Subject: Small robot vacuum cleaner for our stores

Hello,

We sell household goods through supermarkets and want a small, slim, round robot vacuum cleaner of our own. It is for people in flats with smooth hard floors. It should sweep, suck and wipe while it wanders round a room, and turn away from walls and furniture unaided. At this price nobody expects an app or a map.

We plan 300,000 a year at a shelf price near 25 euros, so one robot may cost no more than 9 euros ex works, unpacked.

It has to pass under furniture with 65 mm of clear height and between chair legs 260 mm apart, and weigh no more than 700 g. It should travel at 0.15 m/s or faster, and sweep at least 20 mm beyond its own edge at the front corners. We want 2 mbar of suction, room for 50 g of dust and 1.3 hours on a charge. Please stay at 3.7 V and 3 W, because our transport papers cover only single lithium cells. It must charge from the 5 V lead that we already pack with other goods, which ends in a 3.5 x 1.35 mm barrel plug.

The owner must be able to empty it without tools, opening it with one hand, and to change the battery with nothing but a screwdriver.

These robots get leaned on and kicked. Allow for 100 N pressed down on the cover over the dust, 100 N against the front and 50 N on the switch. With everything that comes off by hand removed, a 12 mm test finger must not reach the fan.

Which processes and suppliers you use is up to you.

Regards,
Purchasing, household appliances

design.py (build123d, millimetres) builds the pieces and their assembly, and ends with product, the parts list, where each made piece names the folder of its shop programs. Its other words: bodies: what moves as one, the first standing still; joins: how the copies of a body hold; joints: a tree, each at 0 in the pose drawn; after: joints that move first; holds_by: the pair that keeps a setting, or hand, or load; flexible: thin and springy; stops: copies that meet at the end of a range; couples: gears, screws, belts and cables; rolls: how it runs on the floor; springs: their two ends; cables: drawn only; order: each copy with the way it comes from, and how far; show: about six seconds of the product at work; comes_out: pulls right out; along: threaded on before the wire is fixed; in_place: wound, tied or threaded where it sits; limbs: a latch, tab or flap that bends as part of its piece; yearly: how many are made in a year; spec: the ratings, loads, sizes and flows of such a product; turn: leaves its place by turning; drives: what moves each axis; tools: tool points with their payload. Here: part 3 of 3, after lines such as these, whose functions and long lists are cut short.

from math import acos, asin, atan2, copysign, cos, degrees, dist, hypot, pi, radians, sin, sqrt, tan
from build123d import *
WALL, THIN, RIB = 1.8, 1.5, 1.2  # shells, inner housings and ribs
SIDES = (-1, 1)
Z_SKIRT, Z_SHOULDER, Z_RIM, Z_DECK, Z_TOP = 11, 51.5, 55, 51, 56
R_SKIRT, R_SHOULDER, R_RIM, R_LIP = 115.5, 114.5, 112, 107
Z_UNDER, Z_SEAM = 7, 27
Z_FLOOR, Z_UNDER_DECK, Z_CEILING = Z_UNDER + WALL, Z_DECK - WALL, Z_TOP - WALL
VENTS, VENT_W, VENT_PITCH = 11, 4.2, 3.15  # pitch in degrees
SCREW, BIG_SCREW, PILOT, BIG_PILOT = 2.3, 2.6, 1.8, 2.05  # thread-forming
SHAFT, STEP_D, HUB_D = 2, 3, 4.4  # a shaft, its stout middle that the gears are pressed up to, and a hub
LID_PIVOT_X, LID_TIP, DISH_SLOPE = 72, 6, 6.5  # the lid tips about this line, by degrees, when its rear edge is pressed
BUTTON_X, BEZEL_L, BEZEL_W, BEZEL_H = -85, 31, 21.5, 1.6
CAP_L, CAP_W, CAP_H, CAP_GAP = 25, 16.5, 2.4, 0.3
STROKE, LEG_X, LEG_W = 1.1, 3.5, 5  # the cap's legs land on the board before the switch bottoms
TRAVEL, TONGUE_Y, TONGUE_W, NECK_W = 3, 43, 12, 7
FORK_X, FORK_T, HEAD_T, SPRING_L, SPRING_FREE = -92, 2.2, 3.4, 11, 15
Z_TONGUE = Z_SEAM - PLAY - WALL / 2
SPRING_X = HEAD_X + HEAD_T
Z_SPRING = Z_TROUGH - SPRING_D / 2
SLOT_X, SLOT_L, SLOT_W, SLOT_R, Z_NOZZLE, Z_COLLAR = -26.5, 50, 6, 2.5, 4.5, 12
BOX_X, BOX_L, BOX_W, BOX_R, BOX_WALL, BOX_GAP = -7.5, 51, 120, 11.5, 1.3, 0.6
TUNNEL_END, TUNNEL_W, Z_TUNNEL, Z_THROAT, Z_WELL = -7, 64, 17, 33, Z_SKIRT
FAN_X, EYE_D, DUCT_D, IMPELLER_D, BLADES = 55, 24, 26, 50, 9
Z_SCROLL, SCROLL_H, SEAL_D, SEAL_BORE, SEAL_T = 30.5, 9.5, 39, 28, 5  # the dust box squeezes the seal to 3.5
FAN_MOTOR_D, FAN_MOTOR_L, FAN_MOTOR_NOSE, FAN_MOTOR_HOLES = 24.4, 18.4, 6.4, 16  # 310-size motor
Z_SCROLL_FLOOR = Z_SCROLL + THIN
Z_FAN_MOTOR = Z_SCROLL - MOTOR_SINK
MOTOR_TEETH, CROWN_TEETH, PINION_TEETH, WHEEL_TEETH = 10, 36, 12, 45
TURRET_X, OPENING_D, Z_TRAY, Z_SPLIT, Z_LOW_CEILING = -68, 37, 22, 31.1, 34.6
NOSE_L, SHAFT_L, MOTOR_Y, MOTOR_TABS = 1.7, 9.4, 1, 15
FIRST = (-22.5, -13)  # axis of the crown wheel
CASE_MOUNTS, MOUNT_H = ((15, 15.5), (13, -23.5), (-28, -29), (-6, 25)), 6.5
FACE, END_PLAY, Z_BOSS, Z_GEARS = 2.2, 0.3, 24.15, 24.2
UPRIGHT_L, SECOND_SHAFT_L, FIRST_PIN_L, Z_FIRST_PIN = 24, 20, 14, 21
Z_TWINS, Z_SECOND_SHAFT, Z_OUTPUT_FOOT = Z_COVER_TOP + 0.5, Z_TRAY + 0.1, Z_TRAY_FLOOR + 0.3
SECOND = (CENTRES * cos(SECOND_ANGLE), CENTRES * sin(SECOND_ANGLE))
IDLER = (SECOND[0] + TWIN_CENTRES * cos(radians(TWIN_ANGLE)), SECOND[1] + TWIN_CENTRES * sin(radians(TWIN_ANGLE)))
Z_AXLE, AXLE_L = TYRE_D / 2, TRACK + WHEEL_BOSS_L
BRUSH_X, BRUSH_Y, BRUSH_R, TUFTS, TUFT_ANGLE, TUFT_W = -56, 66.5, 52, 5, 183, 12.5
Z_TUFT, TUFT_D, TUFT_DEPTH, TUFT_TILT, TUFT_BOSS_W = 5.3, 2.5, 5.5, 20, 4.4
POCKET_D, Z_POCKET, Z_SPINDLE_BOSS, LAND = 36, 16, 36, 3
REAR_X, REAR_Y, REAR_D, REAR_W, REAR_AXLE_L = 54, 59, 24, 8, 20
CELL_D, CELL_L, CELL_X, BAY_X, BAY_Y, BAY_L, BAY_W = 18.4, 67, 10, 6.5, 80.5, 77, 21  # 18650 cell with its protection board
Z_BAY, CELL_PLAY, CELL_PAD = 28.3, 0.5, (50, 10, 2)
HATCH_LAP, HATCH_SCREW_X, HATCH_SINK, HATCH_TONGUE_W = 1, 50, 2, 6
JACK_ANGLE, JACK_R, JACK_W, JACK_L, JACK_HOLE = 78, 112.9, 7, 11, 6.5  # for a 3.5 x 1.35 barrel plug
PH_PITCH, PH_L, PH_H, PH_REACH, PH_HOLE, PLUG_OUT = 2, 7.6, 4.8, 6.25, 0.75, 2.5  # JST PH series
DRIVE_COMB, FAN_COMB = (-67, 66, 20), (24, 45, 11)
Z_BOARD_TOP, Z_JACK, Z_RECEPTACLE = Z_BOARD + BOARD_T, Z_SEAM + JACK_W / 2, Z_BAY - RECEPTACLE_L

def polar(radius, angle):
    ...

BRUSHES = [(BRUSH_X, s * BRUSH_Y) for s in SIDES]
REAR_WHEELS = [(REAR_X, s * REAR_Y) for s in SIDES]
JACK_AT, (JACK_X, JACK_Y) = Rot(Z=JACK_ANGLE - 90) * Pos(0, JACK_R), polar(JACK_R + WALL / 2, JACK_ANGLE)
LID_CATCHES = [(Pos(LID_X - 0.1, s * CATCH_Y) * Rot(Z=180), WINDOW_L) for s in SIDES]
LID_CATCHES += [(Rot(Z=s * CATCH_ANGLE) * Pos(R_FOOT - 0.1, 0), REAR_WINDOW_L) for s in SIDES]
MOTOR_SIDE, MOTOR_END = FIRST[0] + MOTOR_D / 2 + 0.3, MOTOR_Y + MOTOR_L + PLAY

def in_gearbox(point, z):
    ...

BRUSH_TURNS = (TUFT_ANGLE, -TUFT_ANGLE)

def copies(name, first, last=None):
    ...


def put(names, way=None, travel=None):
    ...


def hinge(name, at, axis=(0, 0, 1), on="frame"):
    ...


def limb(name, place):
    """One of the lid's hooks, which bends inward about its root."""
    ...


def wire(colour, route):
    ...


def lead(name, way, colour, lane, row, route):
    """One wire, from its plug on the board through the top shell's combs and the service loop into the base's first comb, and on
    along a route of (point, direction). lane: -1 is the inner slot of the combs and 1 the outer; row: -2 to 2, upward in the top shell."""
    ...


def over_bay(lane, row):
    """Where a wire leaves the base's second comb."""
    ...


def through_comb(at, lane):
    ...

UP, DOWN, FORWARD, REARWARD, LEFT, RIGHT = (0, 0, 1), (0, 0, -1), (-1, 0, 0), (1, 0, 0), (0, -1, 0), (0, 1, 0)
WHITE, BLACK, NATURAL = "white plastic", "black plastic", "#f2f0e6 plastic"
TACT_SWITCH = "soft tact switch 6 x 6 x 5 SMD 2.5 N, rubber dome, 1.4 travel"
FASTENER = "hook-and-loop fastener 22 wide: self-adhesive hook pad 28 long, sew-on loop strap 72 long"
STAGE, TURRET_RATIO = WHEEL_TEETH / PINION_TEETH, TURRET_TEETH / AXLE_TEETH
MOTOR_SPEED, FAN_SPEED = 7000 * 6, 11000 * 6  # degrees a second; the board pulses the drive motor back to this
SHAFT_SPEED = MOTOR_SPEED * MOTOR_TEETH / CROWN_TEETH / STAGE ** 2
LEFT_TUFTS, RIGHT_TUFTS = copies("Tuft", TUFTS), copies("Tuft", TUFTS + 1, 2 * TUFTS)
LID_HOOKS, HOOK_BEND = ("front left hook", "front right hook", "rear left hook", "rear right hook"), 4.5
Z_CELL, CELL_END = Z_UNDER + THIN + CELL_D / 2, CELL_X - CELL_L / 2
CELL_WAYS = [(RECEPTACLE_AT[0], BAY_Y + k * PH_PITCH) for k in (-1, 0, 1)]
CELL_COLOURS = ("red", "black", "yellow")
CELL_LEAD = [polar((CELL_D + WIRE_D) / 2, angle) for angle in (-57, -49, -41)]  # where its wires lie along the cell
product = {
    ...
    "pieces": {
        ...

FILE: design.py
        "Cell": {"bought": "18650 lithium-ion cell 3.7 V 1200 mAh with protection board (3 A, 2.5 V), NTC thermistor and 3-wire lead 80 long", "finish": "#1f55c0 plastic", "material": "steel", "grams": 36},
        "Charging socket": {"bought": "DC socket 3.5 x 1.35, 5 V 1 A", "finish": BLACK, "material": "PBT-GF30", "grams": 0.8},
        "Switch": {"bought": TACT_SWITCH, "finish": BLACK, "material": "PBT-GF30", "grams": 0.2},
        "Switch dome": {"bought": TACT_SWITCH, "finish": "black rubber", "material": "rubber", "grams": 0.01, "flexible": True},
        "Switch plunger": {"bought": TACT_SWITCH, "finish": BLACK, "material": "PBT-GF30", "grams": 0.05},
        "Header": {"bought": "JST S2B-PH-K header 2 A", "finish": NATURAL, "material": "PA6", "grams": 0.2},
        "Plug": {"bought": "JST PHR-2 plug 2 A", "finish": NATURAL, "material": "PA6", "grams": 0.1},
        "Cell header": {"bought": "JST S3B-PH-K header 2 A", "finish": NATURAL, "material": "PA6", "grams": 0.3},
        "Cell receptacle": {"bought": "3-way wire-to-wire receptacle 2 A for a JST PHR-3 plug", "finish": NATURAL, "material": "PA6", "grams": 0.4},
        "Cell plug": {"bought": "JST PHR-3 plug 2 A", "finish": NATURAL, "material": "PA6", "grams": 0.15},
        "Tuft": {"bought": "tuft of 0.15 mm nylon bristles, 43 long", "finish": BLACK, "material": "PA6", "grams": 0.3, "flexible": True},
        "Left belt": {"bought": "square rubber belt 1.2 x 146", "finish": "black rubber", "material": "rubber", "grams": 0.3},
        "Right belt": {"bought": "square rubber belt 1.2 x 176", "finish": "black rubber", "material": "rubber", "grams": 0.3},
        "Hook pad": {"bought": FASTENER, "finish": "white fabric", "material": "fabric", "grams": 0.3},
        "Loop pad": {"bought": FASTENER, "finish": "white fabric", "material": "fabric", "grams": 0.3},
        "Gear pin": {"bought": f"ISO2338 {SHAFT}x{FIRST_PIN_L}"}, "Rear axle": {"bought": f"ISO2338 {SHAFT}x{REAR_AXLE_L}"},
        "Shell screw": {"bought": f"TAPPING {BIG_SCREW}x8"}, "Blower screw": {"bought": f"TAPPING {SCREW}x10"},
        "Motor screw": {"bought": "ISO7045 M2x4"},  # ordered with a nylon locking patch
        "Bar screw": {"bought": f"TAPPING {SCREW}x6"},
        **{name: {"bought": f"TAPPING {SCREW}x8"} for name in ("Board screw", "Gearbox screw", "Mounting screw", "Turret screw", "Hatch screw")},
    },
    "bodies": {
        "frame": ["Base-1", "Top shell-1"],
        "bumper": ["Bumper-1"], "lid": ["Lid-1"], "button": ["Button-1", "Switch plunger-1"],
        "dust box": ["Dust box-1", "Box cover-1", "Filter grid-1", "Filter cloth-1"],
        "impeller": ["Impeller-1", "Fan rotor-1"], "drive rotor": ["Drive rotor-1", "Motor pinion-1"], "crown wheel": ["Crown wheel-1"],
        "second shaft": ["Second shaft-1", "Second gear-1", "Pulley gear-1"], "idler": ["Pulley gear-2"],
        "upright shaft": ["Upright shaft-1", "Output gear-1", "Turret crown-1"],
        "turret": ["Turret-1", "Turret cap-1", *copies("Turret screw", 2)],
        "drive wheels": ["Drive axle-1", "Axle pinion-1", *copies("Wheel hub", 2), *copies("Tyre", 2)],
        "left brush": ["Brush pulley-1", "Brush hub-1", *LEFT_TUFTS], "right brush": ["Brush pulley-2", "Brush hub-2", *RIGHT_TUFTS],
        "left rear wheel": ["Rear wheel-1"], "right rear wheel": ["Rear wheel-2"],
    },
    "joins": [
        *[[a, b, "press"] for a, b in (
            ("Motor pinion-1", "Drive rotor-1"), ("Impeller-1", "Fan rotor-1"), ("Idler pin-1", "Gearbox cover-1"),
            ("Second gear-1", "Second shaft-1"), ("Pulley gear-1", "Second shaft-1"), ("Output gear-1", "Upright shaft-1"), ("Turret crown-1", "Upright shaft-1"),
            ("Axle pinion-1", "Drive axle-1"))],
        *[[f"{a}-{k}", f"{b}-{k}", how] for k in (1, 2) for a, b, how in (("Tyre", "Wheel hub", "press"), ("Brush hub", "Brush pulley", "snap"))],
        *[[f"{a}-{k}", b, how] for k in (1, 2) for a, b, how in (
            ("Wheel hub", "Drive axle-1", "press"), ("Rear axle", "Base-1", "snap"), ("Hook pad", "Base-1", "glue"), ("Loop pad", "Mop cloth-1", "sew"))],
        # Each tuft is driven in with a wire anchor, which isn't drawn
        *[[tuft, f"Brush hub-{k}", "press"] for k, tufts in ((1, LEFT_TUFTS), (2, RIGHT_TUFTS)) for tuft in tufts],
        # The plugs hold by their contacts and a small detent, and pull out by hand
        *[[f"Plug-{k}", f"Header-{k}", "press"] for k in (1, 2, 3)], ["Cell plug-1", "Cell header-1", "press"], ["Cell plug-2", "Cell receptacle-1", "press"],
        *[[part, "Board-1", "solder"] for part in (*copies("Header", 3), "Cell header-1", "Switch-1")],
        ["Bezel-1", "Top shell-1", "snap"], ["Box cover-1", "Dust box-1", "snap"], ["Cell receptacle-1", "Base-1", "snap"],
        ["Filter cloth-1", "Filter grid-1", "glue"], ["Fan seal-1", "Scroll-1", "glue"], ["Cell pad-1", "Base-1", "glue"],
    ],

    "joints": [
        # All teeth, bores and the thrust ring of gearbox and turret are greased.
        # The turret swivels on the upright shaft. While the tyres hold it straight, the shaft turns in it and drives the wheels;
        # when the wheels are blocked, the shaft takes the turret round with it. Its spigot also runs in the gearbox tray
        hinge("upright shaft", (TURRET_X, 0, Z_GEARS)), hinge("turret", (TURRET_X, 0, Z_TRAY), on="upright shaft"),
        hinge("drive wheels", (TURRET_X, 0, Z_AXLE), LEFT, on="turret"),
        hinge("second shaft", in_gearbox(SECOND, Z_GEARS)), hinge("idler", in_gearbox(IDLER, Z_TWINS)),
        hinge("crown wheel", in_gearbox(FIRST, Z_GEARS)), hinge("drive rotor", in_gearbox((FIRST[0], MOTOR_Y), Z_SPLIT), RIGHT),
        # The brush spindles run greased in the base, at 190 rpm.
        hinge("left brush", (*BRUSHES[0], Z_POCKET)), hinge("right brush", (*BRUSHES[1], Z_POCKET)), hinge("impeller", (FAN_X, 0, Z_FAN_MOTOR)),
        hinge("left rear wheel", (*REAR_WHEELS[0], REAR_D / 2), LEFT), hinge("right rear wheel", (*REAR_WHEELS[1], REAR_D / 2), LEFT),
        # Its four tongues guide the bumper over 85 mm, just above its springs.
        {"name": "bumper", "type": "slide", "on": "frame", "moves": "bumper", "at": [FORK_X, 0, Z_TONGUE], "axis": REARWARD, "range": [0, TRAVEL]},
        # The switch holds the cap up. The cap only rests on the plunger, and can rise 0.4 more before its lugs meet the shell
        {"name": "button", "type": "slide", "on": "frame", "moves": "button", "at": [BUTTON_X, 0, Z_TOP], "axis": DOWN, "range": [0, STROKE],
         "holds_by": ["Switch plunger-1", "Switch-1"]},
        {"name": "lid", "type": "turn-slide", "on": "frame", "moves": "lid", "at": [LID_PIVOT_X, 0, Z_DECK], "axis": UP, "about": RIGHT,
         "range": {"slide": [0, 70], "turn": [0, LID_TIP]}, "comes_out": True, "holds_by": "hand", "after": {name: HOOK_BEND for name in LID_HOOKS}},
        {"name": "dust box", "type": "slide", "on": "frame", "moves": "dust box", "at": [BOX_X, 0, Z_FLOOR], "axis": UP, "range": [0, 50],
         "comes_out": True, "holds_by": "hand", "after": {**{name: HOOK_BEND for name in LID_HOOKS}, "lid.slide": 70}},
    ],
    "limbs": [limb(name, place) for name, (place, length) in zip(LID_HOOKS, LID_CATCHES)],
    "stops": [
        {"joint": "lid.slide", "at": 0, "between": ["Lid-1", "Top shell-1"]},
        *[{"joint": "bumper", "at": at, "between": ["Bumper-1", "Base-1"]} for at in (0, TRAVEL)],
        {"joint": "button", "at": STROKE, "between": ["Button-1", "Board-1"]},
        {"joint": "dust box", "at": 0, "between": ["Dust box-1", "Base-1"]},
    ],
    "couples": [
        {"follows": "drive wheels", "drive": "turret", "ratio": -TURRET_RATIO, "between": ["Axle pinion-1", "Turret crown-1"]},
        {"follows": "second shaft", "drive": "upright shaft", "ratio": -STAGE, "between": ["Second gear-1", "Output gear-1"]},
        {"follows": "crown wheel", "drive": "second shaft", "ratio": -STAGE, "between": ["Crown wheel-1", "Second gear-1"]},
        {"follows": "drive rotor", "drive": "crown wheel", "ratio": CROWN_TEETH / MOTOR_TEETH, "between": ["Motor pinion-1", "Crown wheel-1"]},
        {"follows": "idler", "drive": "second shaft", "ratio": -1, "between": ["Pulley gear-2", "Pulley gear-1"]},
        {"follows": "left brush", "drive": "second shaft", "between": ["Brush pulley-1", "Pulley gear-1"], "belt": "Left belt-1"},
        {"follows": "right brush", "drive": "idler", "between": ["Brush pulley-2", "Pulley gear-2"], "belt": "Right belt-1"},
    ],
    "rolls": {"along": FORWARD, "driven_by": "drive wheels",
              "wheels": [["drive wheels", "Tyre-1"], ["drive wheels", "Tyre-2"], ["left rear wheel", "Rear wheel-1"], ["right rear wheel", "Rear wheel-2"]]},
    "springs": [{"copy": f"Bumper spring-{k}", "from": ["bumper", [SPRING_X, s * TONGUE_Y, Z_SPRING]], "to": ["frame", [SPRING_X + SPRING_L, s * TONGUE_Y, Z_SPRING]]}
                for k, s in enumerate(SIDES, 1)],
    "drives": [
        {"joint": "upright shaft", "by": ["Drive motor-1", "Drive rotor-1"], "rated": 0.016, "peak": 0.085, "speed": round(SHAFT_SPEED)},
        {"joint": "impeller", "by": ["Fan motor-1", "Fan rotor-1"], "rated": 0.0009, "peak": 0.004, "speed": FAN_SPEED},
    ],
    "tools": [{"on": "Dust box-1", "at": [BOX_X, 0, Z_TUNNEL], "payload_kg": 0.05}],
    # Rails: VBAT is the cell, 3.7 V, 0.8 A running, behind the cell's own protection board (3 A, 2.5 V) and fuse F1. The controller U2 ramps
    # the fan up and then the drive, so a start takes under 1.3 A; it stops both when the cell is down to 3.2 V.
    # VUSB is the charging socket, 5 V, 0.3 A, through a diode against a wrong plug into the TP4056.
    # Drive motor: pulsed by Q1 to a mean of 3.25 V, where it makes 7000 rpm. It takes 0.3 A from the cell, 0.94 A stalled,
    # and is watched at shunt R14, through the "drive" lead; 0.6 A for 2 s stops the robot.
    # Fan motor: 0.5 A, 1.83 A stalled; switched by Q2 and watched at shunt R24, through the "fan" lead; 0.9 A for 2 s stops the robot.
    # Thermistor: the yellow wire of the "cell" lead, read by the charger. Button: SW1 on the board; it is the stop, and U2 turns Q1 and Q2 off.
    # All nine wires pass from shell to shell in one service loop, 110 long, behind the right brush pulley; the top shell needs 85 of it
    # to lie upside down at the base's right side. The cell's receptacle has 30 of slack, and is drawn out of the bay to be plugged.
    "cables": [
        *[lead("drive", k, colour, 1, k - 2, [over_bay(1, k - 2), ((-41, 92 - 2 * k, 26), (-1, 0, -0.6)), ((-60 + k, 82 - 2 * k, DRIVE_COMB[2] + 0.5), (-1, -1, 0)),
                                              *through_comb(DRIVE_COMB, s), ((-70 + s, 50, 29), (-0.3, -1, 1)), ((x + 7, 41 - 2 * k, 33), FORWARD),
                                              ((x, MOTOR_END + 3.3, Z_SPLIT), LEFT)])
          for k, (colour, s) in enumerate(zip(("white", "black"), SIDES)) for x in [TURRET_X + FIRST[0] + s * MOTOR_TABS / 2]],
        *[lead("cell", k, colour, -1, k - 2, [over_bay(-1, k - 2), ((-36, y + 11, 37), FORWARD), ((-41.5, y + 5.5, 36), LEFT), ((-35, y, 35), REARWARD), ((x, y, Z_BAY), DOWN)])
          for k, (colour, (x, y)) in enumerate(zip(CELL_COLOURS, CELL_WAYS))],
        *[wire(colour, [((x, y, Z_RECEPTACLE - PLUG_OUT), DOWN), ((CELL_END + 2, BAY_Y + 5.2 + 1.3 * k, Z_UNDER + THIN + 0.8), (1, 0.1, 0)),
                        *[((at, BAY_Y + out, Z_CELL + down), REARWARD) for at in (CELL_END + 12, CELL_END + CELL_L - 3)]])
          for k, ((x, y), colour, (out, down)) in enumerate(zip(CELL_WAYS, CELL_COLOURS, CELL_LEAD))],
        *[lead("charger", k, colour, 1, k + 1, [((JACK_AT * Pos(2 * s, -JACK_L - 2.5, Z_JACK + 1.2)).position, (*polar(1, JACK_ANGLE), 0))])
          for k, (colour, s) in enumerate(zip(("red", "black"), SIDES))],
        *[lead("fan", k, colour, -1, k + 1, [((FAN_COMB[0] + s, 78, 33 - k), LEFT), ((FAN_COMB[0] + s, 69, 33 - k), LEFT), ((FAN_COMB[0] + s, 60, 22), DOWN), *through_comb(FAN_COMB, s),
                                             ((FAN_COMB[0] + s, 17, FAN_COMB[2]), LEFT), ((FAN_X - FAN_MOTOR_D / 2 - 2, 3 * s, Z_FAN_MOTOR - FAN_MOTOR_L + 2.5), REARWARD)])
          for k, (colour, s) in enumerate(zip(("red", "white"), SIDES))],
    ],
    "order": [
        {"group": "second shaft", "steps": [put("Second shaft-1"), put("Second gear-1", DOWN, 10)]},
        {"group": "upright shaft", "steps": [put("Upright shaft-1"), put("Output gear-1", UP, 14)]},
        {"group": "drive motor", "steps": [put(["Drive motor-1", "Drive rotor-1"]), put("Motor pinion-1", LEFT, 10)]},
        {"group": "axle", "steps": [put("Drive axle-1"), put("Axle pinion-1", RIGHT, 12), put("Wheel hub-1", LEFT, 8), put("Wheel hub-2", RIGHT, 8),
                                    put("Tyre-1", LEFT, 8), put("Tyre-2", RIGHT, 8)]},
        {"group": "drive", "steps": [
            put("Gearbox tray-1"), put("Gear pin-1", UP, 15), put("@second shaft", UP, 15), put("Crown wheel-1", UP, 15), put("@upright shaft", UP, 25),
            put("@drive motor", UP, 15), put("Gearbox cover-1", UP, 15), put(copies("Gearbox screw", 2), UP, 15),
            put("Pulley gear-1", UP, 10), put("Pulley gear-2", UP, 10), put("Idler pin-1", UP, 15),
            put("Turret-1", DOWN, 15), put("Turret crown-1", DOWN, 12), put("@axle", DOWN, 15), put("Turret cap-1", DOWN, 12), put(copies("Turret screw", 2), DOWN, 12)]},
        {"group": "blower", "steps": [
            put("Scroll plate-1"), put(["Fan motor-1", "Fan rotor-1"], DOWN, 12), put(copies("Motor screw", 2), UP, 10), put("Impeller-1", UP, 10),
            put("Scroll-1", UP, 12), put("Fan seal-1", UP, 5)]},
        *[{"group": f"rear wheel {k}", "steps": [put(f"Rear wheel-{k}"), put(f"Rear axle-{k}", RIGHT, 20)]} for k in (1, 2)],
        # The top shell lies upside down beside the finished base. The plugs, on the base's leads, go into the loose board;
        # then the board is screwed in and the wires are pressed into the combs from above.
        {"group": "board", "steps": [put("Board-1"), put(["Switch-1", "Switch dome-1", "Switch plunger-1"], UP, 6), put([*copies("Header", 3), "Cell header-1"], UP, 6),
                                     put([*copies("Plug", 3), "Cell plug-1"], REARWARD, 8)]},
        {"group": "top", "steps": [put("Top shell-1"), put("Bezel-1", UP, 12), put("Button-1", DOWN, 35), put("@board", DOWN, 30), put(copies("Board screw", 4), DOWN, 30),
                                   put("Bumper-1", FORWARD, 120)]},
        {"group": "filter", "steps": [put("Filter grid-1"), put("Filter cloth-1", DOWN, 5)]},
        {"group": "dust box", "steps": [put("Dust box-1"), put("@filter", UP, 8), put("Box cover-1", UP, 12)]},
        *[{"group": f"brush {k}", "steps": [put(f"Brush hub-{k}"), *[put(tuft, (*polar(1, turn + 360 * n / TUFTS), -tan(radians(TUFT_TILT))), 8) for n, tuft in enumerate(tufts)]]}
          for k, tufts, turn in zip((1, 2), (LEFT_TUFTS, RIGHT_TUFTS), BRUSH_TURNS)],
        {"group": "mop", "steps": [put("Mop cloth-1"), put([*copies("Loop pad", 2), *copies("Hook pad", 2)], UP, 5)]},
        put("Base-1"), put("Scraper-1", UP, 35), put("Scraper bar-1", UP, 35), put(copies("Bar screw", 3), UP, 35),
        put("@rear wheel 1", DOWN, 20), put("@rear wheel 2", DOWN, 20), put(copies("Brush pulley", 2), UP, 40), put("Charging socket-1", UP, 15),
        put(copies("Bumper spring", 2), UP, 15),
        put("@drive", UP, 40), put(copies("Mounting screw", len(CASE_MOUNTS)), UP, 30), put("@blower", UP, 35), put(copies("Blower screw", 4), UP, 25),
        {"put": ["Left belt-1", "Right belt-1"], "in_place": "wound"},  # endless belts, stretched 8% over their pulleys
        put("@top", UP, 40), put(copies("Shell screw", 6), DOWN, 50),
        # The cell is plugged in outside its bay, and the plugged pair is then parked between its hooks.
        {"group": "cell lead", "steps": [put("Cell receptacle-1"), put("Cell plug-2", DOWN, 8)]},
        put("Cell pad-1", DOWN, 25), put("@cell lead", DOWN, 25), put("Cell-1", DOWN, 25),
        {**put("Battery hatch-1", (1, 0, -0.4), 20), "turn": {"at": [BAY_X - BAY_L / 2 - HATCH_LAP, BAY_Y, Z_UNDER + THIN], "axis": RIGHT, "angle": 20}},
        put("Hatch screw-1", DOWN, 12), put("@dust box", UP, 55), put("Lid-1", UP, 25),
        put("@brush 1", DOWN, 15), put("@brush 2", DOWN, 15), put("@mop", DOWN, 8),
    ],
    "show": [
        {"move": {"button": STROKE}, "seconds": 0.3}, {"move": {"button": 0}, "seconds": 0.2},
        {"move": {"upright shaft": 1080, "turret": -1080, "impeller": 7200}, "seconds": 2.6, "steady": True},
        {"move": {"upright shaft": 1125, "turret": -1091, "bumper": TRAVEL, "impeller": 7700}, "seconds": 0.2, "steady": True},
        {"move": {"upright shaft": 1451, "bumper": 0, "impeller": 10400}, "seconds": 1, "steady": True},
        {"move": {name: HOOK_BEND for name in LID_HOOKS}, "seconds": 0.1}, {"move": {"lid.turn": LID_TIP}, "seconds": 0.3},
        {"move": {"lid.slide": 70}, "seconds": 0.6}, {"move": {"lid.turn": 0}, "seconds": 0.1}, {"move": {"dust box": 50}, "seconds": 0.7},
    ],
    "spec": {"size": [None, None, Z_TOP + CAP_H], "grams": 580, "volts": 3.7, "watts": 3, "run_hours": 1.3,
             "loads": [{"on": "Lid-1", "newtons": 100, "way": DOWN}, {"joint": "bumper", "newtons": 100}, {"joint": "button", "newtons": 50}],
             "flows": [{"of": "air", "bar": 0.002, "in": [SLOT_X, 0, Z_UNDER], "out": [*polar(R_SHOULDER - 1, -VENT_PITCH), Z_SCROLL_FLOOR + SCROLL_H / 2], "bore": 3}]},
}
